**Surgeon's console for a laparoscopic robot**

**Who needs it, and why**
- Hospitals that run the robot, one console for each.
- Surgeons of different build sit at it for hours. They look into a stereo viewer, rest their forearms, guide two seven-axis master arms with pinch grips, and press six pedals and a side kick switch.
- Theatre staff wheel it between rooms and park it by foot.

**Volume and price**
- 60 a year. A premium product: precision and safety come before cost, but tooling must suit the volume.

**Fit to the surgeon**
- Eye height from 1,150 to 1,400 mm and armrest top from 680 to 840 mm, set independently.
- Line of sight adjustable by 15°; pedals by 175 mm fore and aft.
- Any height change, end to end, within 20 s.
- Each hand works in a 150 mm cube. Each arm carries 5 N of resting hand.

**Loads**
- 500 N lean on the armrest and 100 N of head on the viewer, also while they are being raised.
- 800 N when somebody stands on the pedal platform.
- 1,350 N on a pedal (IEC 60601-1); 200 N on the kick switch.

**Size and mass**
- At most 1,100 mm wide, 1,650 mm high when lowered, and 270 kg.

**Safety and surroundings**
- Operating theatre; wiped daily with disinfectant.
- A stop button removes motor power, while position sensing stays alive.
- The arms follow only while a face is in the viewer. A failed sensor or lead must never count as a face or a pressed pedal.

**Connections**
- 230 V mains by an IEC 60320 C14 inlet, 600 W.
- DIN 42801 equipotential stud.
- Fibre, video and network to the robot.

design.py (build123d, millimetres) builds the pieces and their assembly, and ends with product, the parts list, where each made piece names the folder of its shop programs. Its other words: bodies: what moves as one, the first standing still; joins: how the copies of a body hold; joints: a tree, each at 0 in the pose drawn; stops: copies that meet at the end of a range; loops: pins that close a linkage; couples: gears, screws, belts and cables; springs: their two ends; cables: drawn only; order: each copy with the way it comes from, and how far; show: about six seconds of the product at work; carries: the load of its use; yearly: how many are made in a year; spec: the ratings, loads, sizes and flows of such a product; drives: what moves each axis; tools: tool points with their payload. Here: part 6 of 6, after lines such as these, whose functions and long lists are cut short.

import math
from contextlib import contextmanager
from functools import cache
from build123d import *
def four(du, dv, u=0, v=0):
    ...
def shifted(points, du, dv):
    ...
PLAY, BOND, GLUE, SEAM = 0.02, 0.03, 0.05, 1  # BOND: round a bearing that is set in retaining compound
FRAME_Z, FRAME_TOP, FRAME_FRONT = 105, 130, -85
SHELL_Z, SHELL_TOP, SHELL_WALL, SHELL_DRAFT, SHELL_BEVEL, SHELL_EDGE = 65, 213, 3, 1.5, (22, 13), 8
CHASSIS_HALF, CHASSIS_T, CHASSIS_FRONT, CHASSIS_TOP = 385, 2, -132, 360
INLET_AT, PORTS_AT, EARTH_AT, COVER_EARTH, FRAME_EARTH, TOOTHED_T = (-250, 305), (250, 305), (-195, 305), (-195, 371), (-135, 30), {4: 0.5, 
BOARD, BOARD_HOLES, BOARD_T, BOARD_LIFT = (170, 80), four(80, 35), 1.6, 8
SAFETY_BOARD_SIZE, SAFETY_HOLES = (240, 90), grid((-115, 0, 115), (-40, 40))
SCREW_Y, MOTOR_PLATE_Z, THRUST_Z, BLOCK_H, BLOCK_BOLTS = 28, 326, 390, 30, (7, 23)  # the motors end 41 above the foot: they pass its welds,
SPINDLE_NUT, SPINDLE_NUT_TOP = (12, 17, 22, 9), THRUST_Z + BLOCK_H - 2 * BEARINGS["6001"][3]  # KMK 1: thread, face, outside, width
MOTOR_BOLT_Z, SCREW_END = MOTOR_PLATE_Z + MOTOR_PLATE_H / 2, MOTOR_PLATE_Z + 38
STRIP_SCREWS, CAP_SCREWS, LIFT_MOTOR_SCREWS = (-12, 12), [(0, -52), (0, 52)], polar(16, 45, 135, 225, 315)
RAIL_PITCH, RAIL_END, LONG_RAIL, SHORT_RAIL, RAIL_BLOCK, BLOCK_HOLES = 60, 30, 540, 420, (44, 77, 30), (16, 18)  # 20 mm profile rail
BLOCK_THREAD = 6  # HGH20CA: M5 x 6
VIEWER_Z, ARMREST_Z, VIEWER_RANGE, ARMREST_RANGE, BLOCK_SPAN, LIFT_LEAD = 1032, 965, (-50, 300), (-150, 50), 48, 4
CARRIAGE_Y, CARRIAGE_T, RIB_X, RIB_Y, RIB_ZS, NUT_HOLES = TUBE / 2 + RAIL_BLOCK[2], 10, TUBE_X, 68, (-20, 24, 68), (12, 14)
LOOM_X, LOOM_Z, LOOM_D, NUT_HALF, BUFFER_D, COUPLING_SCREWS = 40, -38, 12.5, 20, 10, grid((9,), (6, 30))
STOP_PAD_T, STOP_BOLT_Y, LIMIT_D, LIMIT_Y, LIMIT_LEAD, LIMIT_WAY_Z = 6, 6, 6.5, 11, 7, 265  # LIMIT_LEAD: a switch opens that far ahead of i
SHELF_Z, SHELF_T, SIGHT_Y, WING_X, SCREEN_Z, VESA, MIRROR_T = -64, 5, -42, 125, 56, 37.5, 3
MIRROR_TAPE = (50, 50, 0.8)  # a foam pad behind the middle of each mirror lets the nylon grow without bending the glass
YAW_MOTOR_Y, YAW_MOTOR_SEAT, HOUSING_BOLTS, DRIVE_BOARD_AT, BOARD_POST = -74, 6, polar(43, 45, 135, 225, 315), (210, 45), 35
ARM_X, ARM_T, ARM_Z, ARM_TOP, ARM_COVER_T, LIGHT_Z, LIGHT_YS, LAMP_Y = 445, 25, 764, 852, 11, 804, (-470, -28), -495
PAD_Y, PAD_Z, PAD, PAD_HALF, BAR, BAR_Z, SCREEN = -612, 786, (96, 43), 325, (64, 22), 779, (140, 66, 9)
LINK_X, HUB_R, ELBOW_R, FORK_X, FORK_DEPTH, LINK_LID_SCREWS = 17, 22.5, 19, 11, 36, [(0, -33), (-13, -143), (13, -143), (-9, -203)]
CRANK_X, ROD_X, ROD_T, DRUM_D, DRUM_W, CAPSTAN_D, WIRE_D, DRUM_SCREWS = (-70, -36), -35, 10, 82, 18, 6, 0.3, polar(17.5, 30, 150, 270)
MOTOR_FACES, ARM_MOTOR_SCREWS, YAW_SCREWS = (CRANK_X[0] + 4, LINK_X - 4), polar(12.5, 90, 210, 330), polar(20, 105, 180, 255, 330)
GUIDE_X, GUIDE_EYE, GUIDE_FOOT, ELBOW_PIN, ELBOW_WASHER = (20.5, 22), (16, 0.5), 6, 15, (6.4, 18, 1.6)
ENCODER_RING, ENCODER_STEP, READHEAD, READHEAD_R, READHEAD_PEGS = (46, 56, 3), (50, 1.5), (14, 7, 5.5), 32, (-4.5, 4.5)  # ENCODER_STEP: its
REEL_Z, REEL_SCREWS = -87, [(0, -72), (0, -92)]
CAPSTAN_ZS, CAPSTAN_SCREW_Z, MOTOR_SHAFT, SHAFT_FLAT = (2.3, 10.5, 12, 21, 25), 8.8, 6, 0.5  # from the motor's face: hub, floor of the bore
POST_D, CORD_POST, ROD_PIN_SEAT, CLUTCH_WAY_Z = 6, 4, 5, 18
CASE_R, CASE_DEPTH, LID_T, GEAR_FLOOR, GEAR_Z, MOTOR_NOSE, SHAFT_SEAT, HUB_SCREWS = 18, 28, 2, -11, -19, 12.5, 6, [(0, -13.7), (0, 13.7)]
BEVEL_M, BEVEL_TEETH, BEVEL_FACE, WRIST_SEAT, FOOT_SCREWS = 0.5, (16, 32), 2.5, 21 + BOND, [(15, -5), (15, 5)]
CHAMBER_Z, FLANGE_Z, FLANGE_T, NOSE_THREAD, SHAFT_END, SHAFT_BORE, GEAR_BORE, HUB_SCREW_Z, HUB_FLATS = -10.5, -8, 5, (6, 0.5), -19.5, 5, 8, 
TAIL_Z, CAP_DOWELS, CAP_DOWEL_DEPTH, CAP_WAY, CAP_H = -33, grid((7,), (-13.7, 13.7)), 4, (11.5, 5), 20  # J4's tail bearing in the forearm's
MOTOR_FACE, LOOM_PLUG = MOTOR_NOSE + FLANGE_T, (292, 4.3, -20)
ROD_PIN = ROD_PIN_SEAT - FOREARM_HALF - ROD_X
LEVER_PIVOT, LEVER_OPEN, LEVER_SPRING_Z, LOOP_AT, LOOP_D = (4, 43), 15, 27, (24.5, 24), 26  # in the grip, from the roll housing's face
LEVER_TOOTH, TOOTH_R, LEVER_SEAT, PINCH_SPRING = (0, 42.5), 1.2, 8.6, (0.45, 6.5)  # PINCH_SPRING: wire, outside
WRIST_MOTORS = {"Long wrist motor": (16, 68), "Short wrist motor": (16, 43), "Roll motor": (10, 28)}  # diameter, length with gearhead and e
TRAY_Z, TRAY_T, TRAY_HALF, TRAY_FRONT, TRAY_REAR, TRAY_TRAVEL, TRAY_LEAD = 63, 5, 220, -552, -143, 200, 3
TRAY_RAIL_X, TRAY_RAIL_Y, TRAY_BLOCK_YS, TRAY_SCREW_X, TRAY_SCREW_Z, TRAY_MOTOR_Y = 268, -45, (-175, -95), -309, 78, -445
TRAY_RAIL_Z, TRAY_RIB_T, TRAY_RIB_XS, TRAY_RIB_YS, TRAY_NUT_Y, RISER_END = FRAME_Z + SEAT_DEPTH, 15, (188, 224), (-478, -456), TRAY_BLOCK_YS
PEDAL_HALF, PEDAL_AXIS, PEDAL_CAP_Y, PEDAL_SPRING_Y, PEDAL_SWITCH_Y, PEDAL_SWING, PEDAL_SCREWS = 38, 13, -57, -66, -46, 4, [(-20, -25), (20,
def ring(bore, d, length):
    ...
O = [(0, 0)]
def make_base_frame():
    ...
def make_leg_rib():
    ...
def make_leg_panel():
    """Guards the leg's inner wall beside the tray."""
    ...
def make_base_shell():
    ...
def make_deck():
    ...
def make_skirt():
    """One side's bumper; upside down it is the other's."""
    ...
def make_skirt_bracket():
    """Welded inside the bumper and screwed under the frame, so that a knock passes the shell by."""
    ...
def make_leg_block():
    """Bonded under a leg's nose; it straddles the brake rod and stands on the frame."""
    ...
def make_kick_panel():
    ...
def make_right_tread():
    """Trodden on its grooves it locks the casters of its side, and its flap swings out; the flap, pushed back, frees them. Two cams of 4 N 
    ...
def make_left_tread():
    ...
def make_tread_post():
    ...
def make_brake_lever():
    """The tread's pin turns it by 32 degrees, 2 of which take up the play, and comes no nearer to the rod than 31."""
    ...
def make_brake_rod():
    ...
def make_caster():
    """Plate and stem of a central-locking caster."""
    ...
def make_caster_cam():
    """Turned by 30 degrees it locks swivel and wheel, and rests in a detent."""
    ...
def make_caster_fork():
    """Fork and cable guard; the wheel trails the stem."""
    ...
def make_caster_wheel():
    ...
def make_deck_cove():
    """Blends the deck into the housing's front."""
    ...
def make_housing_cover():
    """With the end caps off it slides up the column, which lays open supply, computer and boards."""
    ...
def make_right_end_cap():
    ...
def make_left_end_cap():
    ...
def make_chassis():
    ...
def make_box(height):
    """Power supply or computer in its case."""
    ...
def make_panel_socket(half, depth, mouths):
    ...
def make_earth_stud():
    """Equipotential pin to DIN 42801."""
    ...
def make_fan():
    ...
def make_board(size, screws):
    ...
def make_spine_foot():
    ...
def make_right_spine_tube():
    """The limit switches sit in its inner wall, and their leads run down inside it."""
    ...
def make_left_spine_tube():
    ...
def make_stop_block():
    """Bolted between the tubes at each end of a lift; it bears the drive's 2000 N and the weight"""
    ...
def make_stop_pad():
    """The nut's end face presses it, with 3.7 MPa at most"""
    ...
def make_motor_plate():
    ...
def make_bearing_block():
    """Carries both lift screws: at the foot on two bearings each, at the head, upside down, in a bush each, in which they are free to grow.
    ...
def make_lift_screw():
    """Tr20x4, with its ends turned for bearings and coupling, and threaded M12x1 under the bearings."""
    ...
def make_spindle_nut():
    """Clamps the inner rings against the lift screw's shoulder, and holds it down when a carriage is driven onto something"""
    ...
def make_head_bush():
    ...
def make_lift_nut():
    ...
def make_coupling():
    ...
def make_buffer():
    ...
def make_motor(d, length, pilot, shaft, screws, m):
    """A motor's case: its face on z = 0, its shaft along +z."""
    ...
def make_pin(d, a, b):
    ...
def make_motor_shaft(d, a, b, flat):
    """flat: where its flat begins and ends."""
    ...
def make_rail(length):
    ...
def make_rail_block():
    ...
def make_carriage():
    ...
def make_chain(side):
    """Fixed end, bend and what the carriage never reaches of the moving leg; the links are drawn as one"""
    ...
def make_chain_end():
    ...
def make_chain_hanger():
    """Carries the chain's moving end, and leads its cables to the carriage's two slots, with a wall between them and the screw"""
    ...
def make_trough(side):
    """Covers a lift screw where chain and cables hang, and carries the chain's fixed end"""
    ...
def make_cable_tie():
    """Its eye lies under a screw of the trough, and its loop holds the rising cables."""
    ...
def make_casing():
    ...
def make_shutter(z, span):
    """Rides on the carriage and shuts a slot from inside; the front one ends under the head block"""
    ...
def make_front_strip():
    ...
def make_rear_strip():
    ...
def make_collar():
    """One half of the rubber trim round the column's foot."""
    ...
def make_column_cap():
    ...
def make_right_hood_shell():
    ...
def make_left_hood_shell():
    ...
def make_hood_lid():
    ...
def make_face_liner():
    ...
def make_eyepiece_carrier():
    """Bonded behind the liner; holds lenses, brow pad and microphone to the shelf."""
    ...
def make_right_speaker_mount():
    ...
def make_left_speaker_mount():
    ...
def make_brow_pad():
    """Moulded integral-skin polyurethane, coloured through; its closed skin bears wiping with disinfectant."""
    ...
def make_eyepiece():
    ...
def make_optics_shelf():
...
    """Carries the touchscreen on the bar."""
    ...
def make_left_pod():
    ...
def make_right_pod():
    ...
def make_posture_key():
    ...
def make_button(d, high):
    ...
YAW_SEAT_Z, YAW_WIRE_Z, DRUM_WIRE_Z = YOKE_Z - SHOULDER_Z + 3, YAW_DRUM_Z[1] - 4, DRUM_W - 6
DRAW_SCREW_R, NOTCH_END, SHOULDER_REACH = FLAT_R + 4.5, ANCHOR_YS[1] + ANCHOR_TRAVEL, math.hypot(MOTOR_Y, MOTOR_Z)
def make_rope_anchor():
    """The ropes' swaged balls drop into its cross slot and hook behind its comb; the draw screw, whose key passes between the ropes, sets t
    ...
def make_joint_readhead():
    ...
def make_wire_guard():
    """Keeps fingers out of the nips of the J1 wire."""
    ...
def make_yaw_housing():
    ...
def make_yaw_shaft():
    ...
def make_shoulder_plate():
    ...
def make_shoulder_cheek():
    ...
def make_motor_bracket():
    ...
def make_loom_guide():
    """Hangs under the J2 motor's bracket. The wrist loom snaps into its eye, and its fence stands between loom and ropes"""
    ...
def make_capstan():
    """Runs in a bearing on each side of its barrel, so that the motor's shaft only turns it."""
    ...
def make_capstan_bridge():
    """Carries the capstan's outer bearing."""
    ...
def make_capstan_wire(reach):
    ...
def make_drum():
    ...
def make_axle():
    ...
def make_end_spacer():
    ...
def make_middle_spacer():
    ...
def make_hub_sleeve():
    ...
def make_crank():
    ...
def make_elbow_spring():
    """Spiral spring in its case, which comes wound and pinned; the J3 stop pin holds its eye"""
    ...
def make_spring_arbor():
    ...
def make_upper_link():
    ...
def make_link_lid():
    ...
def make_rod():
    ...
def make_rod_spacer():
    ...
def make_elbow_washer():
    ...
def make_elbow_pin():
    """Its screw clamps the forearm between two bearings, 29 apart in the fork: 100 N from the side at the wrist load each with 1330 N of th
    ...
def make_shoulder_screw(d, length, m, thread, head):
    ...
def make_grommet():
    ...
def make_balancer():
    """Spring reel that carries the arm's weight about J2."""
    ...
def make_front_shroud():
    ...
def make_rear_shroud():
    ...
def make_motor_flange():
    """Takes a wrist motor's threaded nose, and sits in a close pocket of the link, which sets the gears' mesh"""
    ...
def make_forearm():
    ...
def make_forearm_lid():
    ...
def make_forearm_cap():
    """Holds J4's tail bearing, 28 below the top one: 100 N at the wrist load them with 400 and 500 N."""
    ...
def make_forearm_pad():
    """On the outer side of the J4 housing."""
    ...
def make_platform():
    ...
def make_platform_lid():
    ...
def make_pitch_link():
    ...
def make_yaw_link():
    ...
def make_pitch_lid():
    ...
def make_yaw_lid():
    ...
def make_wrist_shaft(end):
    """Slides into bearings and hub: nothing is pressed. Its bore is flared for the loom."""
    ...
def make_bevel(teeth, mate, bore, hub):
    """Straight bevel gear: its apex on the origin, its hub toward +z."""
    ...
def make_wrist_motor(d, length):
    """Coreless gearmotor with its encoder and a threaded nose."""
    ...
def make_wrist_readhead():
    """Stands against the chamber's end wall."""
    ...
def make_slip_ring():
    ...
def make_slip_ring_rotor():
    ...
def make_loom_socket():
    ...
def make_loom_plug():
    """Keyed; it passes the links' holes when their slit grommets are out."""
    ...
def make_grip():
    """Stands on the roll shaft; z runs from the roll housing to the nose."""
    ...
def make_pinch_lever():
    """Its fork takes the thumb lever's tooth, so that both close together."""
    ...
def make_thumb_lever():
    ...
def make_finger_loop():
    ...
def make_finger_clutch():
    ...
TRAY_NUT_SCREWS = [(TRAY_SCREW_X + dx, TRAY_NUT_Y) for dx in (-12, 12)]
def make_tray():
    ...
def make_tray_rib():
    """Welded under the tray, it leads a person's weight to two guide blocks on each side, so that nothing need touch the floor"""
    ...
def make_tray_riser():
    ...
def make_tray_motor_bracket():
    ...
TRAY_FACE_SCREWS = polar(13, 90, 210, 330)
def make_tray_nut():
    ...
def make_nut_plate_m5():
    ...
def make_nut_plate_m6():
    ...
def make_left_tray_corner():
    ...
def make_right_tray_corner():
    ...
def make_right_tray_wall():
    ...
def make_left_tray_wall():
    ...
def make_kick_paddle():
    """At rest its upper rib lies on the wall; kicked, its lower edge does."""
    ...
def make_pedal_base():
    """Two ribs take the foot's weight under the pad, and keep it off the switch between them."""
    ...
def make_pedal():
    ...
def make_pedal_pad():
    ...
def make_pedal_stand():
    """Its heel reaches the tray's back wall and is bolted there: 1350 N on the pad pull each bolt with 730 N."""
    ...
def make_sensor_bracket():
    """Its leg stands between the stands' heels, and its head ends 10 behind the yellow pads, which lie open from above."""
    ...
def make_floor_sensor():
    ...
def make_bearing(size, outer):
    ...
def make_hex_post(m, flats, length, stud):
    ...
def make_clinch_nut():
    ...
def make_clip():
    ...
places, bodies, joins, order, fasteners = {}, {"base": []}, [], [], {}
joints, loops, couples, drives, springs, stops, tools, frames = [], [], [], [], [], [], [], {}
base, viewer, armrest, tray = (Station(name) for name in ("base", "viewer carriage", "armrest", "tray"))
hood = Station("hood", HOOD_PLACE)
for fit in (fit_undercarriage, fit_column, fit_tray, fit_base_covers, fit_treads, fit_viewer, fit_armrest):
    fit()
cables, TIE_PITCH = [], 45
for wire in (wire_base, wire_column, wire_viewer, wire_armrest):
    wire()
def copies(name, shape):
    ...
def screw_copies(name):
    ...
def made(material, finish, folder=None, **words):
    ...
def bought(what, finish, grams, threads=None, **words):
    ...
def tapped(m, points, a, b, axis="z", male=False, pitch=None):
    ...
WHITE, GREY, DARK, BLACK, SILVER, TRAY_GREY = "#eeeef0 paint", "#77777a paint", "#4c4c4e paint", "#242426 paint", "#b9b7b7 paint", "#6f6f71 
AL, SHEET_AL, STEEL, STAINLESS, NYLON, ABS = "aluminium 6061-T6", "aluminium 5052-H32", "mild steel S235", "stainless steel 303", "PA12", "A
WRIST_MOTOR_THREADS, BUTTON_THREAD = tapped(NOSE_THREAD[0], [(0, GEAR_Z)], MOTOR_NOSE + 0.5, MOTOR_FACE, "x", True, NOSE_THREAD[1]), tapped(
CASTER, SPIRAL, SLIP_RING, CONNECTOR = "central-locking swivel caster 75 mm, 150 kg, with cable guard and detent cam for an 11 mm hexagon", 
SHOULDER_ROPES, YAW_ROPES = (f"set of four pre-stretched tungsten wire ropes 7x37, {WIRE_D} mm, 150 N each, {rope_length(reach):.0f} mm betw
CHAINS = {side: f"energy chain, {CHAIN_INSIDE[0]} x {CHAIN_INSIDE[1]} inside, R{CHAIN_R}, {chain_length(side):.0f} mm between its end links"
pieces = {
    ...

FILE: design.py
    "Leg post": bought("hexagon spacer M5 x 80, female-female", "zinc steel", 48, tapped(5, O, 80, 63) + tapped(5, O, 0, 17)),
    "Housing cover": made("steel DC01", GREY),
    "Left end cap": made(NYLON, WHITE),
    "Right end cap": made(NYLON, WHITE),
    "Chassis": made("galvanised steel DX51D", "zinc steel"),
    "Power supply": bought("medical power supply 100-240 V to 24 V 1000 W", "aluminium", 2000),
    "Computer": bought("fanless real-time computer 24 V 65 W with two video outputs", BLACK, 1900),
    "Mains inlet": bought("IEC 60320 C14 inlet 250 V 10 A with switch, two fuses and medical filter", "black plastic", 130),
    "Port panel": bought("panel with fibre, video and network sockets", "black plastic", 70),
    "Earth stud": bought("equipotential stud DIN 42801 M6", "brass", 12, tapped(6, O, 0, -14, male=True)),
    "Toothed washer M4": bought("toothed lock washer DIN 6797 A 4.3", "steel", 0.1),
    "Toothed washer M6": bought("toothed lock washer DIN 6797 A 6.4", "steel", 0.3),
    "Nut M4": {"bought": "ISO4032 M4"},
    "Grommet": bought("slit push-in rubber grommet for a 7 mm hole", "black rubber", 0.2, material="rubber"),
    "Nut M6": {"bought": "ISO4032 M6"},
    "Fan": bought("fan 60 x 60 x 10, 24 V 1.5 W", "black plastic", 27),
    "Axis board": made("FR4", "green"),
    "Wrist board": made("FR4", "green"),
    "Safety board": made("FR4", "green"),
    "Standoff M3x10": {"bought": "STANDOFF M3x10"},
    "Board post": bought("hexagon spacer M3 x 35, male-female", "brass", 7, tapped(3, O, BOARD_POST, BOARD_POST - 10.5) + tapped(3, O, 0, -7, male=True)),
    "Clinch nut": {"bought": "CLINCH M4"},
    "Spine foot": made(STEEL, DARK),
    "Left spine tube": made(STEEL, DARK),
    "Right spine tube": made(STEEL, DARK),
    "Motor plate": made(AL, "aluminium"),
    "Bearing block": made(AL, "aluminium"),
    "Lift motor": bought("planetary gear motor 24 V 150 W 21:1 with power-off brake and multi-turn encoder", BLACK, 1050, tapped(4, LIFT_MOTOR_SCREWS, 0, -8)),
    "Lift motor shaft": bought("planetary gear motor 24 V 150 W 21:1 with power-off brake and multi-turn encoder", "steel", 27),
    "Coupling": bought("clamping shaft coupling 10-10, 9 N m", "aluminium", 46, tapped(3, COUPLING_SCREWS, -0.6, -10, "y")),
    "Buffer": bought("stop pin 10 x 14, steel in a urethane jacket, with M5 stud", "black rubber", 6, tapped(5, O, 0, -5, male=True)),
    "Lift screw": bought("lead screw Tr20x4 with machined ends and bronze block nut", "steel", 2200, tapped(SPINDLE_NUT[0], O, SCREW_END + 18, SPINDLE_NUT_TOP + 1.5, male=True, pitch=1)),
    "Spindle nut": bought("self-locking nut KMK 1, M12x1", "steel", 18, tapped(SPINDLE_NUT[0], O, 0, -SPINDLE_NUT[3], pitch=1)),
    "Lift nut": bought("lead screw Tr20x4 with machined ends and bronze block nut", "bronze", 360, tapped(5, four(*NUT_HOLES), CARRIAGE_Y - SCREW_Y, CARRIAGE_Y - SCREW_Y - 11, "y")),
    "Long rail": bought("profile rail HGR20 x 540", "steel", 1190),
    "Short rail": bought("profile rail HGR20 x 420", "steel", 930),
    "Rail block": bought("linear guide block HGH20CA", "steel", 300, tapped(5, four(*BLOCK_HOLES[::-1]), RAIL_BLOCK[2], RAIL_BLOCK[2] - BLOCK_THREAD)),
    "Carriage": made(AL, "aluminium"),
    "Stop block": made(AL, "aluminium"),
    "Stop pad": made("rubber NBR", "black rubber"),
    "Limit switch": bought("inductive switch 6.5 x 18, 24 V, NC, 2 mm on all metals", "stainless steel", 5),
    "Chain hanger": made(NYLON, "white plastic"),
    "Front trough": made("galvanised steel DX51D", "zinc steel"),
    "Rear trough": made("galvanised steel DX51D", "zinc steel"),
    "Front chain": bought(CHAINS[-1], "black plastic", 125),
    "Front chain end": bought(CHAINS[-1], "black plastic", 6),
    "Rear chain": bought(CHAINS[1], "black plastic", 90),
    "Rear chain end": bought(CHAINS[1], "black plastic", 6),
    "Cable tie": bought("nylon cable tie 5 mm with an eye for M4", "white plastic", 1),
    "Casing": made("aluminium 6063-T6", WHITE),
    "Front strip": made(SHEET_AL, "#b4b3b0 paint"),
    "Rear strip": made(SHEET_AL, "#b4b3b0 paint"),
    "Front shutter": made("stainless steel 304", "stainless steel"),
    "Rear shutter": made("stainless steel 304", "stainless steel"),
    "Head bush": made("phosphor bronze", "bronze"),
    "Collar": made("rubber EPDM", "#77777a plastic"),
    "Column cap": made(NYLON, WHITE),
    "Tilt base": made(AL, "aluminium"),
    "Tilt cheek": made(STEEL, DARK),
    "Tilt arm": made(STEEL, DARK),
    "Pivot bush": made("phosphor bronze", "bronze"),
    "Tilt pin": made(STAINLESS, "stainless steel"),
    "Tail pin": made(STAINLESS, "stainless steel"),
    "Tilt spacer": made(AL, "aluminium"),
    "Retaining clip": {"bought": "DIN6799 9"},
    "Tilt actuator": bought("self-locking linear actuator 24 V 30 W 800 N, stroke 60, with potentiometer and end switches", "aluminium", 850),
    "Tilt actuator rod": bought("self-locking linear actuator 24 V 30 W 800 N, stroke 60, with potentiometer and end switches", "chrome", 150),
    "Nose cover": made(NYLON, WHITE),
    "Nose cap": made(NYLON, WHITE),
    "Optics shelf": made(STEEL, BLACK),
    "Display bridge": made("steel DC01", BLACK),
    "Display": bought("medical LCD monitor 10 inch 1920 x 1080, 24 V 15 W, VESA 75", BLACK, 1100, tapped(4, four(VESA, VESA), 0, 9)),
    "Roof mirror mount": made(NYLON, BLACK),
    "Wing mirror mount": made(NYLON, BLACK),
    "Mirror tape": bought("double-sided acrylic foam tape, pad {} x {} x {}".format(*MIRROR_TAPE), "black rubber", 1.5, material="foam"),
    "Wing mirror": bought("front-surface mirror 140 x 100 x 3", "chrome", 105, material="glass"),
    "Roof mirror": bought("front-surface mirror 84 x 68 x 3", "chrome", 43, material="glass"),
    "Face liner": made(ABS, "#59595b plastic"),
    "Eyepiece carrier": made(NYLON, "#59595b paint"),
    "Left speaker mount": made(NYLON, "white plastic"),
    "Right speaker mount": made(NYLON, "white plastic"),
    "Brow pad": made("foam", "black rubber"),
    "Eyepiece": bought("coated achromatic eyepiece lens, f 400", "#7ff0b0 plastic", 32, material="glass"),
    "Speaker": bought("loudspeaker 36 mm, 8 ohm 2 W", "black plastic", 22),
    "Head sensor": bought("infrared head 8 mm with a sender and a receiver, 24 V 10 mA", "white plastic", 5),
    "Microphone": bought("electret microphone 9.7 mm", "black plastic", 1),
    "Left hood shell": made(ABS, "#eeeef0 plastic"),
    "Right hood shell": made(ABS, "#eeeef0 plastic"),
    "Hood lid": made(ABS, "#eeeef0 plastic"),
    "Hood block": made(ABS, "white plastic"),
    "Left front lap": made(NYLON, "white plastic"),
    "Left rear lap": made(NYLON, "white plastic"),
    "Right front lap": made(NYLON, "white plastic"),
    "Right rear lap": made(NYLON, "white plastic"),
    "Keel lap": made(NYLON, "white plastic"),
    "Lid bracket": made(NYLON, "white plastic"),
    "Yoke back": made(AL, WHITE),
    "Yoke plate": made(AL, "aluminium"),
    "Left front yoke cover": made(ABS, "#eeeef0 plastic"),
    "Left rear yoke cover": made(ABS, "#eeeef0 plastic"),
    "Right front yoke cover": made(ABS, "#eeeef0 plastic"),
    "Right rear yoke cover": made(ABS, "#eeeef0 plastic"),
    "Yoke cover block": made(ABS, "white plastic"),
    "Bridge cover": made(NYLON, WHITE),
    "Left strut": made(AL, WHITE),
    "Right strut": made(AL, WHITE),
    "Strut lid": made(SHEET_AL, WHITE),
    "Cross beam": made(STEEL, SILVER),
    "Left side arm": made(AL, WHITE),
    "Right side arm": made(AL, WHITE),
    "Left arm cover": made(ABS, "#eeeef0 plastic"),
    "Right arm cover": made(ABS, "#eeeef0 plastic"),
    "Cover block": made(AL, "aluminium"),
    "Corner blend": made(NYLON, WHITE),
    "Light strip": bought("LED light bar 442 mm, 24 V 2 W", "#0c2458 plastic", 14),
    "Status lamp": bought("LED indicator 24 V 0.2 W", "#20d0f0 plastic", 1),
    "Armrest bar": made("aluminium 6063-T6", "aluminium"),
    "Armrest pad": made("foam", "#2a2a2b plastic"),
    "Screen seat": made(AL, "aluminium"),
    "Touchscreen": bought("touchscreen module 6 inch, 24 V 3 W", "#101012 plastic", 150),
    "Left pod": made(NYLON, WHITE),
    "Right pod": made(NYLON, WHITE),
    "Posture key": bought("paddle switch (on)-off-(on) 24 V", "#9a9a9c plastic", 4),
    "Power button": bought("push button 16 mm, 24 V", "white plastic", 12, BUTTON_THREAD),
    "Stop button": bought("emergency stop button 16 mm, two NC contacts, 24 V", "white plastic", 20, BUTTON_THREAD),
    "Panel nut": bought("knurled panel nut M16x1", "brass", 2.5, tapped(16, O, 0, 3, pitch=1)),
    "Yaw housing": made(AL, "aluminium"),
    "Yaw shaft": made("aluminium 7075-T6", "aluminium", threads=tapped(30, O, YAW_SEAT_Z + 35, YAW_SEAT_Z + 26, male=True, pitch=1.5)),
    "Lock nut": bought("self-locking nut KMK 6, M30x1.5", "steel", 55, tapped(30, O, 0, 9, pitch=1.5)),
    "Wire guard": made(NYLON, DARK),
    "Loom guide": made(NYLON, "white plastic"),
    "Shoulder plate": made(AL, "aluminium"),
    "Shoulder cheek": made(AL, "aluminium"),
    "Motor bracket": made(AL, "aluminium"),
    "Arm motor": bought("coreless DC motor 40 mm 24 V 75 W, 60 mNm/A, 0.18 N m, on ball bearings, with encoder of 4096 counts", BLACK, 490, tapped(3, ARM_MOTOR_SCREWS, 0, -8)),
    "Arm motor shaft": bought("coreless DC motor 40 mm 24 V 75 W, 60 mNm/A, 0.18 N m, on ball bearings, with encoder of 4096 counts", "steel", 5),
    "Capstan": made(STAINLESS, "stainless steel", threads=tapped(3, [(0, CAPSTAN_SCREW_Z)], 7, MOTOR_SHAFT / 2, "x")),
    "Shoulder wire": bought(SHOULDER_ROPES, "steel", 1.5),
    "Yaw wire": bought(YAW_ROPES, "steel", 1.5),
    "Rope anchor": made(STAINLESS, "stainless steel"),
    "Capstan bridge": made(AL, "aluminium"),
    "Drum": made(AL, "black aluminium"),
    "Axle": made(STAINLESS, "stainless steel"),
    "End spacer": made(STAINLESS, "stainless steel"),
    "Hub sleeve": made(STAINLESS, "stainless steel"),
    "Middle spacer": made(STAINLESS, "stainless steel"),
    "Joint encoder ring": bought("magnetic ring of an absolute encoder, 17 bit", "black plastic", 10),
    "Joint readhead": bought("readhead of an absolute encoder, 5 V, SPI with chip select", "green plastic", 2),
    "Crank": made(AL, DARK),
    "Upper link": made(AL, SILVER),
    "Link lid": made(SHEET_AL, SILVER),
    "Balancer": bought("spring reel 100 N with cord", SILVER, 190, tapped(4, REEL_SCREWS, -LINK_X, -LINK_X - 10, "x")),
    "Elbow spring": bought(SPIRAL, DARK, 310),
    "Spring arbor": bought(SPIRAL, "steel", 55),
    "Cord post": bought("shoulder screw 6 x 4, M4, 12.9", "steel", 3, tapped(4, O, -CORD_POST, -CORD_POST - 7, male=True)),
    "Rod": made(AL, SILVER),
    "Rod spacer": made(STAINLESS, "stainless steel"),
    "Elbow washer": made("brass C360", "brass"),
    "Elbow pin": made(STAINLESS, "stainless steel"),
    "Large washer M6": bought("large washer ISO 7093, 6.4 x 18 x 1.6", "stainless steel", 2.8),
    "Crank screw": bought("shoulder screw 6 x 10, M5, 12.9", "steel", 4, tapped(5, O, -ROD_T, -ROD_T - 9, male=True)),
    "Rod screw": bought("shoulder screw 6 x 30, M5, 12.9", "steel", 9, tapped(5, O, -ROD_PIN, -ROD_PIN - 10, male=True)),
    "Front shroud": made(NYLON, DARK),
    "Rear shroud": made(NYLON, DARK),
    "Forearm": made(AL, SILVER),
    "Forearm lid": made(SHEET_AL, SILVER),
    "Forearm cap": made(AL, "aluminium"),
    "Forearm pad": made(NYLON, SILVER),
    "Platform": made(AL, SILVER),
    "Platform lid": made(AL, SILVER),
    "Pitch link": made(AL, SILVER),
    "Pitch lid": made(SHEET_AL, SILVER),
    "Yaw link": made(AL, SILVER),
    "Yaw lid": made(SHEET_AL, SILVER),
    "Wrist shaft": made(STAINLESS, "stainless steel"),
    "Platform shaft": made(STAINLESS, "stainless steel"),
    "Motor flange": made("aluminium 7075-T6", "aluminium", threads=tapped(NOSE_THREAD[0], [(0, GEAR_Z)], MOTOR_FACE, MOTOR_NOSE, "x", pitch=NOSE_THREAD[1])),
    "Slip ring": bought(SLIP_RING, "black plastic", 1),
    "Slip ring rotor": bought(SLIP_RING, "brass", 0.5),
    "Loom socket": bought(CONNECTOR, "black plastic", 2),
    "Loom plug": bought(CONNECTOR, "black plastic", 2),
    "Bevel wheel": bought("hardened bevel gear m 0.5, 32 teeth, D bore", "steel", 3),
    "Bevel pinion": bought("hardened bevel gear m 0.5, 16 teeth, D bore", "steel", 1),
    "Long wrist motor": bought("coreless gear motor 16 mm 24 V 10 W, 11.5 mNm, 21:1, with encoder", BLACK, 66, WRIST_MOTOR_THREADS),
    "Long wrist motor shaft": bought("coreless gear motor 16 mm 24 V 10 W, 11.5 mNm, 21:1, with encoder", "steel", 0.6),
    "Short wrist motor": bought("coreless gear motor 16 mm 24 V 5 W, 5.3 mNm, 26:1, with encoder", BLACK, 46, WRIST_MOTOR_THREADS),
    "Short wrist motor shaft": bought("coreless gear motor 16 mm 24 V 5 W, 5.3 mNm, 26:1, with encoder", "steel", 0.6),
    "Roll motor": bought("coreless gear motor 10 mm 24 V 1 W, 0.9 mNm, 16:1, with encoder", BLACK, 15, WRIST_MOTOR_THREADS),
    "Roll motor shaft": bought("coreless gear motor 10 mm 24 V 1 W, 0.9 mNm, 16:1, with encoder", "steel", 0.6),
    "Wrist encoder ring": bought("magnetic ring of an absolute encoder, 14 bit", "black plastic", 0.6),
    "Wrist readhead": bought("readhead of an absolute encoder, 5 V, SPI", "green plastic", 0.6),
    "Grip": made(AL, "aluminium"),
    "Pinch lever": made("stainless steel 430", "stainless steel"),
    "Thumb lever": made("stainless steel 430", "stainless steel"),
    "Pinch spring": made("stainless steel 304", "stainless steel"),
    "Pinch sensor": bought("linear Hall sensor with bias magnet, 5 V", "black plastic", 0.2),
    "Finger loop": made("TPU", "black rubber"),
    "Finger clutch": bought("sliding finger switch 5 V", "black plastic", 1),
    "Tray": made("structural steel S355", TRAY_GREY),
    "Tray riser": made(AL, "aluminium"),
    "Tray rib": made(STEEL, TRAY_GREY),
    "Tray motor bracket": made(AL, "aluminium"),
    "Tray motor": bought("gear motor 24 V 20 W with encoder, lead screw Tr12x3 and block nut", BLACK, 380, tapped(3, TRAY_FACE_SCREWS, 0, -8)),
    "Tray lead screw": bought("gear motor 24 V 20 W with encoder, lead screw Tr12x3 and block nut", "steel", 230),
    "Tray nut": bought("gear motor 24 V 20 W with encoder, lead screw Tr12x3 and block nut", "bronze", 200, tapped(5, shifted(TRAY_NUT_SCREWS, -TRAY_SCREW_X, -TRAY_NUT_Y), TRAY_Z - TRAY_SCREW_Z, 0)),
    "Left tray wall": made(NYLON, TRAY_GREY),
    "Left tray corner": made(NYLON, TRAY_GREY),
    "Right tray corner": made(NYLON, TRAY_GREY),
    "Right tray wall": made(NYLON, TRAY_GREY),
    "Kick paddle": made(NYLON, BLACK),
    "Paddle spring": made("stainless steel 304", "stainless steel"),
    "Pedal base": made(NYLON, TRAY_GREY),
    "Pedal": made(NYLON, GREY),
    "Pedal stand": made(NYLON, TRAY_GREY),
    "Nut plate M5": made(STEEL, "zinc steel"),
    "Nut plate M6": made(STEEL, "zinc steel"),
    "Pedal spring": made("stainless steel 304", "stainless steel"),
    "Black pedal pad": made("rubber EPDM", "#2c2c2e plastic", "pedal_pad"),
    "Blue pedal pad": made("rubber EPDM", "#0a6a9c plastic", "pedal_pad"),
    "Yellow pedal pad": made("rubber EPDM", "#b8b000 plastic", "pedal_pad"),
    "Hall switch": bought("sealed two-wire Hall switch 5 V, 6 mA off and 14 mA on at 100 mT", "black plastic", 3),
    "Magnet": {"bought": "MAGNET 6x3"},
    "Sensor bracket": made(NYLON, TRAY_GREY),
    "Foot sensor": bought("infrared proximity sensor 5 V with current output", "black plastic", 4),
    "Floor sensor": bought("capacitive foot sensor 5 V with current output", "#7c7c7e plastic", 20),
    "Dowel 2x12": {"bought": "ISO2338 2x12"},
    "Dowel 2x6": {"bought": "ISO2338 2x6"},
    "Dowel 3x8": {"bought": "ISO2338 3x8"},
    "Dowel 8x22": {"bought": "ISO2338 8x22"},
    "Dowel 8x35": {"bought": "ISO2338 8x35"},
    "Dowel 5x12": {"bought": "ISO2338 5x12"},
    "Dowel 10x20": {"bought": "ISO2338 10x20"},
    "Dowel 10x45": {"bought": "ISO2338 10x45"},
    "Dowel 4x75": {"bought": "ISO2338 4x75"},
    "Dowel 6x28": {"bought": "ISO2338 6x28"},
    "Dowel 6x80": {"bought": "ISO2338 6x80"},
    "Bearing 686 outer ring": {"bought": "BEARING 686"},
    "Bearing 686 inner ring": {"bought": "BEARING 686"},
    "Bearing 684 outer ring": {"bought": "BEARING 684"},
    "Bearing 684 inner ring": {"bought": "BEARING 684"},
    "Bearing 6801 outer ring": {"bought": "BEARING 6801"},
    "Bearing 6801 inner ring": {"bought": "BEARING 6801"},
    "Bearing 6700 outer ring": bought("ball bearing 6700, 10 x 15 x 3", "steel", 1),
    "Bearing 6700 inner ring": bought("ball bearing 6700, 10 x 15 x 3", "steel", 0.5),
    "Bearing 688 outer ring": {"bought": "BEARING 688"},
    "Bearing 688 inner ring": {"bought": "BEARING 688"},
    "Bearing 6802 outer ring": {"bought": "BEARING 6802"},
    "Bearing 6802 inner ring": {"bought": "BEARING 6802"},
    "Bearing 6902 outer ring": {"bought": "BEARING 6902"},
    "Bearing 6902 inner ring": {"bought": "BEARING 6902"},
    "Bearing 6001 outer ring": {"bought": "BEARING 6001"},
    "Bearing 6001 inner ring": {"bought": "BEARING 6001"},
    "Bearing 6006 outer ring": bought("ball bearing 6006-2Z", "steel", 75),
    "Bearing 6006 inner ring": bought("ball bearing 6006-2Z", "steel", 40),
    **{name: {"bought": size} for name, (size, *_) in fasteners.items()},
}
for name, piece in pieces.items():
    if "folder" in piece:
        piece["folder"] = piece["folder"] or name.lower().replace(" ", "_")

if __name__ == "__main__":
    assembly = Compound(children=[
        *copies("Base frame", make_base_frame()),  # Base frame
        *copies("Leg rib", make_leg_rib()),  # Leg rib
        *copies("Leg panel", make_leg_panel()),  # Leg panel
        *copies("Base shell", make_base_shell()),  # Base shell
        *copies("Deck", make_deck()),  # Deck
        *copies("Deck cove", make_deck_cove()),  # Deck cove
        *copies("Skirt", make_skirt()),  # Skirt
        *copies("Skirt bracket", make_skirt_bracket()),  # Skirt bracket
        *copies("Leg block", make_leg_block()),  # Leg block
        *copies("Kick panel", make_kick_panel()),  # Kick panel
        *copies("Left tread", make_left_tread()),  # Left tread
        *copies("Right tread", make_right_tread()),  # Right tread
        *copies("Tread post", make_tread_post()),  # Tread post
        *copies("Brake lever", make_brake_lever()),  # Brake lever
        *copies("Brake rod", make_brake_rod()),  # Brake rod
        *copies("Caster", make_caster()),  # Caster
        *copies("Caster fork", make_caster_fork()),  # Caster fork
        *copies("Caster cam", make_caster_cam()),  # Caster cam
        *copies("Caster wheel", make_caster_wheel()),  # Caster wheel
        *copies("Spacer post", make_hex_post(5, 10, SHELL_TOP - SHELL_WALL - FRAME_TOP, 10)),  # Spacer post
        *copies("Leg post", make_hex_post(5, 10, SHELL_TOP - SHELL_WALL - FRAME_TOP, 0)),  # Leg post
        *copies("Housing cover", make_housing_cover()),  # Housing cover
        *copies("Left end cap", make_left_end_cap()),  # Left end cap
        *copies("Right end cap", make_right_end_cap()),  # Right end cap
        *copies("Chassis", make_chassis()),  # Chassis

        *copies("Power supply", make_box(62)),  # Power supply
        *copies("Computer", make_box(70)),  # Computer
        *copies("Mains inlet", make_panel_socket(24, 60, [(-20, 5, 9), (9, 20, 9)])),  # Mains inlet
        *copies("Port panel", make_panel_socket(45, 24, [(-38, -24, 7), (-16, -2, 7), (6, 20, 7), (28, 38, 5)])),  # Port panel
        *copies("Earth stud", make_earth_stud()),  # Earth stud
        *copies("Toothed washer M4", ring(4.3, 8, TOOTHED_T[4])),  # Toothed washer M4
        *copies("Toothed washer M6", ring(6.4, 11, TOOTHED_T[6])),  # Toothed washer M6
        *copies("Nut M4", make_hex_post(4, 7, 3.2, 0)),  # Nut M4
        *copies("Grommet", make_grommet()),  # Grommet
        *copies("Nut M6", make_hex_post(6, 10, 5.2, 0)),  # Nut M6
        *copies("Fan", make_fan()),  # Fan
        *copies("Axis board", make_board(BOARD, BOARD_HOLES)),  # Axis board
        *copies("Wrist board", make_board(BOARD, BOARD_HOLES)),  # Wrist board
        *copies("Safety board", make_board(SAFETY_BOARD_SIZE, SAFETY_HOLES)),  # Safety board
        *copies("Standoff M3x10", ring(3, 4.2, CHASSIS_T + BOARD_LIFT)),  # Standoff M3x10
        *copies("Board post", make_hex_post(3, 5.5, BOARD_POST, 7)),  # Board post
        *copies("Clinch nut", make_clinch_nut()),  # Clinch nut
        *copies("Spine foot", make_spine_foot()),  # Spine foot
        *copies("Left spine tube", make_left_spine_tube()),  # Left spine tube
        *copies("Right spine tube", make_right_spine_tube()),  # Right spine tube
        *copies("Motor plate", make_motor_plate()),  # Motor plate
        *copies("Bearing block", make_bearing_block()),  # Bearing block
        *copies("Lift motor", make_motor(42, 140, 22, 10, LIFT_MOTOR_SCREWS, 4)),  # Lift motor
        *copies("Lift motor shaft", make_pin(10, -12, 32)),  # Lift motor shaft
        *copies("Coupling", make_coupling()),  # Coupling
        *copies("Buffer", make_buffer()),  # Buffer
        *copies("Lift screw", make_lift_screw()),  # Lift screw
        *copies("Spindle nut", make_spindle_nut()),  # Spindle nut
        *copies("Lift nut", make_lift_nut()),  # Lift nut
        *copies("Long rail", make_rail(LONG_RAIL)),  # Long rail
        *copies("Short rail", make_rail(SHORT_RAIL)),  # Short rail
        *copies("Rail block", make_rail_block()),  # Rail block
        *copies("Carriage", make_carriage()),  # Carriage
        *copies("Stop block", make_stop_block()),  # Stop block
        *copies("Stop pad", make_stop_pad()),  # Stop pad
        *copies("Limit switch", make_pin(LIMIT_D, 0, 18)),  # Limit switch
        *copies("Chain hanger", make_chain_hanger()),  # Chain hanger
        *copies("Front trough", make_trough(-1)),  # Front trough
        *copies("Rear trough", make_trough(1)),  # Rear trough
        *copies("Front chain", make_chain(-1)),  # Front chain
        *copies("Front chain end", make_chain_end()),  # Front chain end
        *copies("Rear chain", make_chain(1)),  # Rear chain
        *copies("Rear chain end", make_chain_end()),  # Rear chain end
        *copies("Cable tie", make_cable_tie()),  # Cable tie
        *copies("Casing", make_casing()),  # Casing
        *copies("Front strip", make_front_strip()),  # Front strip
        *copies("Rear strip", make_rear_strip()),  # Rear strip
        *copies("Front shutter", make_shutter(VIEWER_Z, VIEWER_RANGE)),  # Front shutter
        *copies("Rear shutter", make_shutter(ARMREST_Z, ARMREST_RANGE)),  # Rear shutter
        *copies("Head bush", make_head_bush()),  # Head bush
        *copies("Collar", make_collar()),  # Collar
        *copies("Column cap", make_column_cap()),  # Column cap
        *copies("Tilt base", make_tilt_base()),  # Tilt base
        *copies("Tilt cheek", make_tilt_cheek()),  # Tilt cheek
        *copies("Tilt arm", make_tilt_arm()),  # Tilt arm
        *copies("Pivot bush", make_pivot_bush()),  # Pivot bush
        *copies("Tilt pin", make_tilt_pin()),  # Tilt pin
        *copies("Tail pin", make_tail_pin()),  # Tail pin
        *copies("Tilt spacer", make_tilt_spacer()),  # Tilt spacer
        *copies("Retaining clip", make_clip()),  # Retaining clip
        *copies("Tilt actuator", make_actuator()),  # Tilt actuator
        *copies("Tilt actuator rod", make_actuator_rod()),  # Tilt actuator rod
        *copies("Nose cover", make_nose_cover()),  # Nose cover
        *copies("Nose cap", make_nose_cap()),  # Nose cap
        *copies("Optics shelf", make_optics_shelf()),  # Optics shelf
        *copies("Display bridge", make_display_bridge()),  # Display bridge
        *copies("Display", make_display()),  # Display
        *copies("Roof mirror mount", make_roof_mirror_mount()),  # Roof mirror mount
        *copies("Wing mirror mount", make_wing_mirror_mount()),  # Wing mirror mount
        *copies("Mirror tape", make_slab(*MIRROR_TAPE)),  # Mirror tape
        *copies("Wing mirror", make_slab(140, 100, MIRROR_T)),  # Wing mirror
        *copies("Roof mirror", make_slab(84, 68, MIRROR_T)),  # Roof mirror
        *copies("Face liner", make_face_liner()),  # Face liner
        *copies("Eyepiece carrier", make_eyepiece_carrier()),  # Eyepiece carrier
        *copies("Left speaker mount", make_left_speaker_mount()),  # Left speaker mount
        *copies("Right speaker mount", make_right_speaker_mount()),  # Right speaker mount
        *copies("Brow pad", make_brow_pad()),  # Brow pad
        *copies("Eyepiece", make_eyepiece()),  # Eyepiece
        *copies("Speaker", make_pin(35.8, 0, 14)),  # Speaker
        *copies("Head sensor", make_pin(7.9, 0, 20)),  # Head sensor
        *copies("Microphone", make_pin(9.7, 0, 5)),  # Microphone
        *copies("Left hood shell", make_left_hood_shell()),  # Left hood shell
        *copies("Right hood shell", make_right_hood_shell()),  # Right hood shell
        *copies("Hood lid", make_hood_lid()),  # Hood lid
        *copies("Hood block", make_hood_block()),  # Hood block
        *copies("Left front lap", make_lap("front", -1)),  # Left front lap
        *copies("Left rear lap", make_lap("rear", -1)),  # Left rear lap
        *copies("Right front lap", make_lap("front", 1)),  # Right front lap
        *copies("Right rear lap", make_lap("rear", 1)),  # Right rear lap
        *copies("Keel lap", make_keel_lap()),  # Keel lap
        *copies("Lid bracket", make_lid_bracket()),  # Lid bracket
        *copies("Yoke back", make_yoke_back()),  # Yoke back
        *copies("Yoke plate", make_yoke_plate()),  # Yoke plate
        *copies("Left front yoke cover", make_yoke_cover("front", -1)),  # Left front yoke cover
        *copies("Left rear yoke cover", make_yoke_cover("rear", -1)),  # Left rear yoke cover
        *copies("Right front yoke cover", make_yoke_cover("front", 1)),  # Right front yoke cover
        *copies("Right rear yoke cover", make_yoke_cover("rear", 1)),  # Right rear yoke cover
        *copies("Yoke cover block", make_yoke_cover_block()),  # Yoke cover block
        *copies("Bridge cover", make_bridge_cover()),  # Bridge cover
        *copies("Left strut", make_left_strut()),  # Left strut
        *copies("Right strut", make_right_strut()),  # Right strut
        *copies("Strut lid", make_strut_lid()),  # Strut lid
        *copies("Cross beam", make_cross_beam()),  # Cross beam
        *copies("Left side arm", make_left_side_arm()),  # Left side arm
        *copies("Right side arm", make_right_side_arm()),  # Right side arm
        *copies("Left arm cover", make_left_arm_cover()),  # Left arm cover
        *copies("Right arm cover", make_right_arm_cover()),  # Right arm cover
        *copies("Cover block", make_cover_block()),  # Cover block
        *copies("Corner blend", make_corner_blend()),  # Corner blend
        *copies("Light strip", make_slab(7, LIGHT_YS[1] - LIGHT_YS[0] - 0.2, 3.6, 2.1)),  # Light strip
        *copies("Status lamp", make_slab(7, 9.8, 3.6, 2.1)),  # Status lamp
        *copies("Armrest bar", make_armrest_bar()),  # Armrest bar
        *copies("Armrest pad", make_armrest_pad()),  # Armrest pad
        *copies("Screen seat", make_screen_seat()),  # Screen seat
        *copies("Touchscreen", make_slab(*SCREEN, 5)),  # Touchscreen
        *copies("Left pod", make_left_pod()),  # Left pod
        *copies("Right pod", make_right_pod()),  # Right pod
        *copies("Posture key", make_posture_key()),  # Posture key
        *copies("Power button", make_button(20, 3)),  # Power button
        *copies("Stop button", make_button(28, 6)),  # Stop button
        *copies("Panel nut", ring(16, 20, 3)),  # Panel nut
        *copies("Yaw housing", make_yaw_housing()),  # Yaw housing
        *copies("Yaw shaft", make_yaw_shaft()),  # Yaw shaft
        *copies("Lock nut", ring(30, 45, 9)),  # Lock nut
        *copies("Wire guard", make_wire_guard()),  # Wire guard
        *copies("Loom guide", make_loom_guide()),  # Loom guide
        *copies("Shoulder plate", make_shoulder_plate()),  # Shoulder plate
        *copies("Shoulder cheek", make_shoulder_cheek()),  # Shoulder cheek
        *copies("Motor bracket", make_motor_bracket()),  # Motor bracket
        *copies("Arm motor", make_motor(40, 89, 15, MOTOR_SHAFT, ARM_MOTOR_SCREWS, 3)),  # Arm motor
        *copies("Arm motor shaft", make_motor_shaft(MOTOR_SHAFT, -12, CAPSTAN_ZS[1], (5, CAPSTAN_ZS[1]))),  # Arm motor shaft
        *copies("Capstan", make_capstan()),  # Capstan
        *copies("Shoulder wire", make_capstan_wire(SHOULDER_REACH)),  # Shoulder wire
        *copies("Yaw wire", make_capstan_wire(-YAW_MOTOR_Y)),  # Yaw wire
        *copies("Rope anchor", make_rope_anchor()),  # Rope anchor
        *copies("Capstan bridge", make_capstan_bridge()),  # Capstan bridge
        *copies("Drum", make_drum()),  # Drum
        *copies("Axle", make_axle()),  # Axle
        *copies("End spacer", make_end_spacer()),  # End spacer
        *copies("Hub sleeve", make_hub_sleeve()),  # Hub sleeve
        *copies("Middle spacer", make_middle_spacer()),  # Middle spacer
        *copies("Joint encoder ring", ring(*ENCODER_RING)),  # Joint encoder ring
        *copies("Joint readhead", make_joint_readhead()),  # Joint readhead
        *copies("Crank", make_crank()),  # Crank
        *copies("Upper link", make_upper_link()),  # Upper link
        *copies("Link lid", make_link_lid()),  # Link lid
        *copies("Balancer", make_balancer()),  # Balancer
        *copies("Elbow spring", make_elbow_spring()),  # Elbow spring
        *copies("Spring arbor", make_spring_arbor()),  # Spring arbor
        *copies("Cord post", make_shoulder_screw(POST_D, CORD_POST, 4, 7, (9, 3))),  # Cord post
        *copies("Rod", make_rod()),  # Rod
        *copies("Rod spacer", make_rod_spacer()),  # Rod spacer
        *copies("Elbow washer", make_elbow_washer()),  # Elbow washer
        *copies("Elbow pin", make_elbow_pin()),  # Elbow pin
        *copies("Large washer M6", ring(*ELBOW_WASHER)),  # Large washer M6
        *copies("Crank screw", make_shoulder_screw(6, ROD_T, 5, 9, (8, 3))),  # Crank screw
        *copies("Rod screw", make_shoulder_screw(6, ROD_PIN, 5, 10, (8, 3))),  # Rod screw
        *copies("Front shroud", make_front_shroud()),  # Front shroud
        *copies("Rear shroud", make_rear_shroud()),  # Rear shroud
        *copies("Forearm", make_forearm()),  # Forearm
        *copies("Forearm lid", make_forearm_lid()),  # Forearm lid
        *copies("Forearm cap", make_forearm_cap()),  # Forearm cap
        *copies("Forearm pad", make_forearm_pad()),  # Forearm pad
        *copies("Platform", make_platform()),  # Platform
        *copies("Platform lid", make_platform_lid()),  # Platform lid
        *copies("Pitch link", make_pitch_link()),  # Pitch link
        *copies("Pitch lid", make_pitch_lid()),  # Pitch lid
        *copies("Yaw link", make_yaw_link()),  # Yaw link
        *copies("Yaw lid", make_yaw_lid()),  # Yaw lid
        *copies("Wrist shaft", make_wrist_shaft(SHAFT_END)),  # Wrist shaft
        *copies("Platform shaft", make_wrist_shaft(TAIL_Z)),  # Platform shaft
        *copies("Motor flange", make_motor_flange()),  # Motor flange
        *copies("Slip ring", make_slip_ring()),  # Slip ring
        *copies("Slip ring rotor", make_slip_ring_rotor()),  # Slip ring rotor
        *copies("Loom socket", make_loom_socket()),  # Loom socket
        *copies("Loom plug", make_loom_plug()),  # Loom plug
        *copies("Bevel wheel", make_bevel(*BEVEL_TEETH[::-1], GEAR_BORE + GLUE, (14, GEAR_FLOOR - GEAR_Z))),  # Bevel wheel
        *copies("Bevel pinion", make_bevel(*BEVEL_TEETH, 3 + GLUE, (5.5, MOTOR_NOSE - 1))),  # Bevel pinion
        *copies("Long wrist motor", make_wrist_motor(*WRIST_MOTORS["Long wrist motor"])),  # Long wrist motor
        *copies("Long wrist motor shaft", make_motor_shaft(3, 6, MOTOR_NOSE + 6, (5, MOTOR_NOSE - 0.5))),  # Long wrist motor shaft
        *copies("Short wrist motor", make_wrist_motor(*WRIST_MOTORS["Short wrist motor"])),  # Short wrist motor
        *copies("Short wrist motor shaft", make_motor_shaft(3, 6, MOTOR_NOSE + 6, (5, MOTOR_NOSE - 0.5))),  # Short wrist motor shaft
        *copies("Roll motor", make_wrist_motor(*WRIST_MOTORS["Roll motor"])),  # Roll motor
        *copies("Roll motor shaft", make_motor_shaft(3, 6, MOTOR_NOSE + 6, (5, MOTOR_NOSE - 0.5))),  # Roll motor shaft
        *copies("Wrist encoder ring", ring(GEAR_BORE + BOND, 10.6, 2.5)),  # Wrist encoder ring
        *copies("Wrist readhead", make_wrist_readhead()),  # Wrist readhead
        *copies("Grip", make_grip()),  # Grip
        *copies("Pinch lever", make_pinch_lever()),  # Pinch lever
        *copies("Thumb lever", make_thumb_lever()),  # Thumb lever
        *copies("Pinch spring", ring(PINCH_SPRING[1] - 2 * PINCH_SPRING[0], PINCH_SPRING[1], 2 * LEVER_SEAT)),  # Pinch spring
        *copies("Pinch sensor", make_pin(4.45, 0, 3)),  # Pinch sensor
        *copies("Finger loop", make_finger_loop()),  # Finger loop
        *copies("Finger clutch", make_finger_clutch()),  # Finger clutch
        *copies("Tray", make_tray()),  # Tray
        *copies("Tray riser", make_tray_riser()),  # Tray riser
        *copies("Tray rib", make_tray_rib()),  # Tray rib
        *copies("Tray motor bracket", make_tray_motor_bracket()),  # Tray motor bracket
        *copies("Tray motor", make_motor(34, 60, 16, 12, TRAY_FACE_SCREWS, 3)),  # Tray motor
        *copies("Tray lead screw", make_pin(12, -12, TRAY_NUT_Y - TRAY_MOTOR_Y + 22)),  # Tray lead screw
        *copies("Tray nut", make_tray_nut()),  # Tray nut
        *copies("Left tray wall", make_left_tray_wall()),  # Left tray wall
        *copies("Left tray corner", make_left_tray_corner()),  # Left tray corner
        *copies("Right tray corner", make_right_tray_corner()),  # Right tray corner
        *copies("Right tray wall", make_right_tray_wall()),  # Right tray wall
        *copies("Kick paddle", make_kick_paddle()),  # Kick paddle
        *copies("Paddle spring", ring(6.4, 8, 14)),  # Paddle spring
        *copies("Pedal base", make_pedal_base()),  # Pedal base
        *copies("Pedal", make_pedal()),  # Pedal
        *copies("Pedal stand", make_pedal_stand()),  # Pedal stand
        *copies("Nut plate M5", make_nut_plate_m5()),  # Nut plate M5
        *copies("Nut plate M6", make_nut_plate_m6()),  # Nut plate M6
        *copies("Pedal spring", ring(6, 8, 17)),  # Pedal spring
        *copies("Black pedal pad", make_pedal_pad()),  # Black pedal pad
        *copies("Blue pedal pad", make_pedal_pad()),  # Blue pedal pad
        *copies("Yellow pedal pad", make_pedal_pad()),  # Yellow pedal pad
        *copies("Hall switch", make_slab(20, 7, 8, 1)),  # Hall switch
        *copies("Magnet", make_pin(6, 0, 3)),  # Magnet
        *copies("Sensor bracket", make_sensor_bracket()),  # Sensor bracket
        *copies("Foot sensor", make_slab(21.8, 7.8, 11, 3.4)),  # Foot sensor
        *copies("Floor sensor", make_floor_sensor()),  # Floor sensor
        *copies("Dowel 2x12", make_pin(2, 0, 12)),  # Dowel 2x12
        *copies("Dowel 2x6", make_pin(2, 0, 6)),  # Dowel 2x6
        *copies("Dowel 3x8", make_pin(3, 0, 8)),  # Dowel 3x8
        *copies("Dowel 8x22", make_pin(8, 0, 22)),  # Dowel 8x22
        *copies("Dowel 8x35", make_pin(8, 0, 35)),  # Dowel 8x35
        *copies("Dowel 5x12", make_pin(5, 0, 12)),  # Dowel 5x12
        *copies("Dowel 10x20", make_pin(10, 0, 20)),  # Dowel 10x20
        *copies("Dowel 10x45", make_pin(10, 0, 45)),  # Dowel 10x45
        *copies("Dowel 4x75", make_pin(4, 0, 75)),  # Dowel 4x75
        *copies("Dowel 6x28", make_pin(6, 0, 28)),  # Dowel 6x28
        *copies("Dowel 6x80", make_pin(6, 0, 80)),  # Dowel 6x80
        *copies("Bearing 686 outer ring", make_bearing("686", True)),  # Bearing 686 outer ring
        *copies("Bearing 686 inner ring", make_bearing("686", False)),  # Bearing 686 inner ring
        *copies("Bearing 684 outer ring", make_bearing("684", True)),  # Bearing 684 outer ring
        *copies("Bearing 684 inner ring", make_bearing("684", False)),  # Bearing 684 inner ring
        *copies("Bearing 6801 outer ring", make_bearing("6801", True)),  # Bearing 6801 outer ring
        *copies("Bearing 6801 inner ring", make_bearing("6801", False)),  # Bearing 6801 inner ring
        *copies("Bearing 6700 outer ring", make_bearing("6700", True)),  # Bearing 6700 outer ring
        *copies("Bearing 6700 inner ring", make_bearing("6700", False)),  # Bearing 6700 inner ring
        *copies("Bearing 688 outer ring", make_bearing("688", True)),  # Bearing 688 outer ring
        *copies("Bearing 688 inner ring", make_bearing("688", False)),  # Bearing 688 inner ring
        *copies("Bearing 6802 outer ring", make_bearing("6802", True)),  # Bearing 6802 outer ring
        *copies("Bearing 6802 inner ring", make_bearing("6802", False)),  # Bearing 6802 inner ring
        *copies("Bearing 6902 outer ring", make_bearing("6902", True)),  # Bearing 6902 outer ring
        *copies("Bearing 6902 inner ring", make_bearing("6902", False)),  # Bearing 6902 inner ring
        *copies("Bearing 6001 outer ring", make_bearing("6001", True)),  # Bearing 6001 outer ring
        *copies("Bearing 6001 inner ring", make_bearing("6001", False)),  # Bearing 6001 inner ring
        *copies("Bearing 6006 outer ring", make_bearing("6006", True)),  # Bearing 6006 outer ring
        *copies("Bearing 6006 inner ring", make_bearing("6006", False)),  # Bearing 6006 inner ring
        *screw_copies("Button screw M3x12"),  # Button screw M3x12
        *screw_copies("Button screw M3x8"),  # Button screw M3x8
        *screw_copies("Button screw M4x10"),  # Button screw M4x10
        *screw_copies("Button screw M4x12"),  # Button screw M4x12
        *screw_copies("Button screw M4x8"),  # Button screw M4x8
        *screw_copies("Button screw M5x16"),  # Button screw M5x16
        *screw_copies("Button screw M6x12"),  # Button screw M6x12
        *screw_copies("Button screw M6x20"),  # Button screw M6x20
        *screw_copies("Cap screw M10x30"),  # Cap screw M10x30
        *screw_copies("Cap screw M2x12"),  # Cap screw M2x12
        *screw_copies("Cap screw M2x8"),  # Cap screw M2x8
        *screw_copies("Cap screw M3x12"),  # Cap screw M3x12
        *screw_copies("Cap screw M3x20"),  # Cap screw M3x20
        *screw_copies("Cap screw M4x10"),  # Cap screw M4x10
        *screw_copies("Cap screw M4x12"),  # Cap screw M4x12
        *screw_copies("Cap screw M4x14"),  # Cap screw M4x14
        *screw_copies("Cap screw M4x16"),  # Cap screw M4x16
        *screw_copies("Cap screw M5x10"),  # Cap screw M5x10
        *screw_copies("Cap screw M5x12"),  # Cap screw M5x12
        *screw_copies("Cap screw M5x16"),  # Cap screw M5x16
        *screw_copies("Cap screw M5x25"),  # Cap screw M5x25
        *screw_copies("Cap screw M5x35"),  # Cap screw M5x35
        *screw_copies("Cap screw M5x50"),  # Cap screw M5x50
        *screw_copies("Cap screw M6x16"),  # Cap screw M6x16
        *screw_copies("Cap screw M6x25"),  # Cap screw M6x25
        *screw_copies("Cap screw M6x35"),  # Cap screw M6x35
        *screw_copies("Cap screw M8x25"),  # Cap screw M8x25
        *screw_copies("Cap screw M8x35"),  # Cap screw M8x35
        *screw_copies("Countersunk screw M2x6"),  # Countersunk screw M2x6
        *screw_copies("Countersunk screw M3x10"),  # Countersunk screw M3x10
        *screw_copies("Countersunk screw M4x16"),  # Countersunk screw M4x16
        *screw_copies("Countersunk screw M5x12"),  # Countersunk screw M5x12
        *screw_copies("Countersunk screw M5x20"),  # Countersunk screw M5x20
        *screw_copies("Countersunk screw M5x55"),  # Countersunk screw M5x55
        *screw_copies("Countersunk screw M6x16"),  # Countersunk screw M6x16
        *screw_copies("Countersunk screw M8x55"),  # Countersunk screw M8x55
        *screw_copies("Set screw M3x4"),  # Set screw M3x4
        *screw_copies("Set screw M3x6"),  # Set screw M3x6
        *screw_copies("Set screw M4x6"),  # Set screw M4x6
        *screw_copies("Tapping screw 3.5x19"),  # Tapping screw 3.5x19
        *screw_copies("Tapping screw 4.2x13"),  # Tapping screw 4.2x13
        *screw_copies("Tapping screw 4.2x16"),  # Tapping screw 4.2x16
        *screw_copies("Tapping screw 4.2x38"),  # Tapping screw 4.2x38
    ])

product = {
    "name": "Surgeon console",
    "yearly": 60,
    "pieces": pieces,
    "bodies": bodies,
    "joins": joins,
    "joints": joints,
    "stops": stops,
    "loops": loops,
    "couples": couples,
    "springs": springs,
    "drives": drives,
    "tools": tools,
    # Mains: 100-240 V, 600 VA, by the inlet's switch and two fuses to the power supply; earth to the stud on the chassis, and from there by a lead each to housing cover and base frame.
    # The left fan draws air in, past supply and posture board; the right one blows it out, past safety board and computer.
    # 24 V, 40 A: power supply to the safety board, which splits it into fused rails; no fuse is larger than the plugs behind it bear.
    # Logic rail, 7.5 A, on 10 A plugs: computer, displays, touchscreen and lights.
    # Behind it two control rails, 2 A each, on 3 A plugs: one for fans, stop button, keys, limit switches and head sensors; one, in the CAN cables, for the controllers and encoders of the three axis boards and two wrist boards, which keep tracking through a stop.
    # Drive rail, 30 A: behind two relays in series, whose coils run through the stop button's two contacts; then a 15 A fuse, an XT30 plug and a cable of 1.5 mm2 each to posture board, left master and right master. It also holds the lifts' brakes open.
    # A third, small relay fills the drive rail through 10 ohm, at 2.4 A, before the second one closes.
    # Each axis board makes 5 V, 1 A for its sensors and 3.3 V for its controller, divides their analogue signals down, and has four bridges of 40 milliohm, which its controller wakes and limits to 10 A; a CAN bus links the boards to the computer.
    # Posture board, in the base: channel 1 tilt actuator (2 A; up the column), 2 tray motor (1.5 A), 3 and 4 the lift motors (8 A, 2.6 W in the bridge; one runs at a time) with their brakes; each with its encoder or potentiometer.
    # Lower board of each master: channels 1 to 3 J1 to J3 (3 A rated, 10 A peak at half duty: 15 A from the rail for all three), motor encoders and SPI readheads; J2 and J3 through the hollow J1 shaft. Channel 4 is spare.
    # Wrist board, the upper one of each master: channels 1 to 4 J4 to J7, their encoders and SPI readheads, pinch sensor and finger clutches, by the wrist loom, through links, forearm plug, hollow shafts and the slip ring.
    # Its bridges limit themselves to 0.85, 0.85, 0.44 and 0.12 A, behind fuses of 1, 1, 0.5 and 0.25 A; the loom's 5 V has one of 0.5 A.
    # Safety board's inputs: pedals, paddle and foot sensors by the 5 V tray loom, as currents, so that an open or shorted lead reads as a fault and never as a pressed pedal; posture keys, power and stop button by the strut looms.
    # The lifts' four limit switches open 7 mm before the stops, and the board then drops the drive rail. Each head sensor, on the viewer looms, has a sender that the board pulses and reads back, and a receiver: a failed one reads as no face.
    # All that goes to viewer and armrest climbs the column in an energy chain each, beside the spine and apart from the lift screws.
    # Computer: displays, speakers and microphone by the viewer looms; touchscreen and lights by the strut looms.
    # A cable of several cores is drawn as one
    "cables": cables,
    "order": order,
    "carries": [{"on": ["Armrest pad-1"], "newtons": 500}, {"on": ["Tray-1"], "newtons": 800}],
    "show": [
        {"move": {"viewer lift": 180, "viewer tilt": 8, "armrest lift": 30, "tray slide": 120}, "seconds": 1.5},
        {"move": {"left J1": 20, "left J2": 18, "left J3": -12, "left J4": -20, "left J5": 30, "right J1": -15, "right J2": -15, "right J3": 15, "right J4": 40, "right J6": 30, "right J7": 150}, "seconds": 1.2},
        {"move": {"right finger": LEVER_OPEN, "left finger": LEVER_OPEN, "pedal 2": PEDAL_SWING}, "seconds": 0.5},
        {"move": {"left J1": -12, "left J2": -15, "left J3": 15, "left J5": -25, "left J6": -30, "left J7": -150, "right J1": 15, "right J2": 18, "right J3": -12, "right J4": -15, "right J5": 30, "right J7": -120}, "seconds": 1.5},
        {"move": {name: 0 for name in [d["joint"] for d in drives] + ["right finger", "left finger", "pedal 2"]}, "seconds": 1.5},
    ],
    "spec": {
        "grams": 240000,
        "volts": 230,
        "watts": 600,
        "loads": [{"on": "Yellow pedal pad-1", "newtons": 1350, "way": [0, 0, -1]}],  # IEC 60601-1 asks it of a foot control
        "work": [{"drive": name, "by": "motor", "out": name, "travel": high - low, "newtons": load, "rated": 1200} for name, (low, high), load in (("viewer lift", VIEWER_RANGE, 100), ("armrest lift", ARMREST_RANGE, 500))],
    },
}
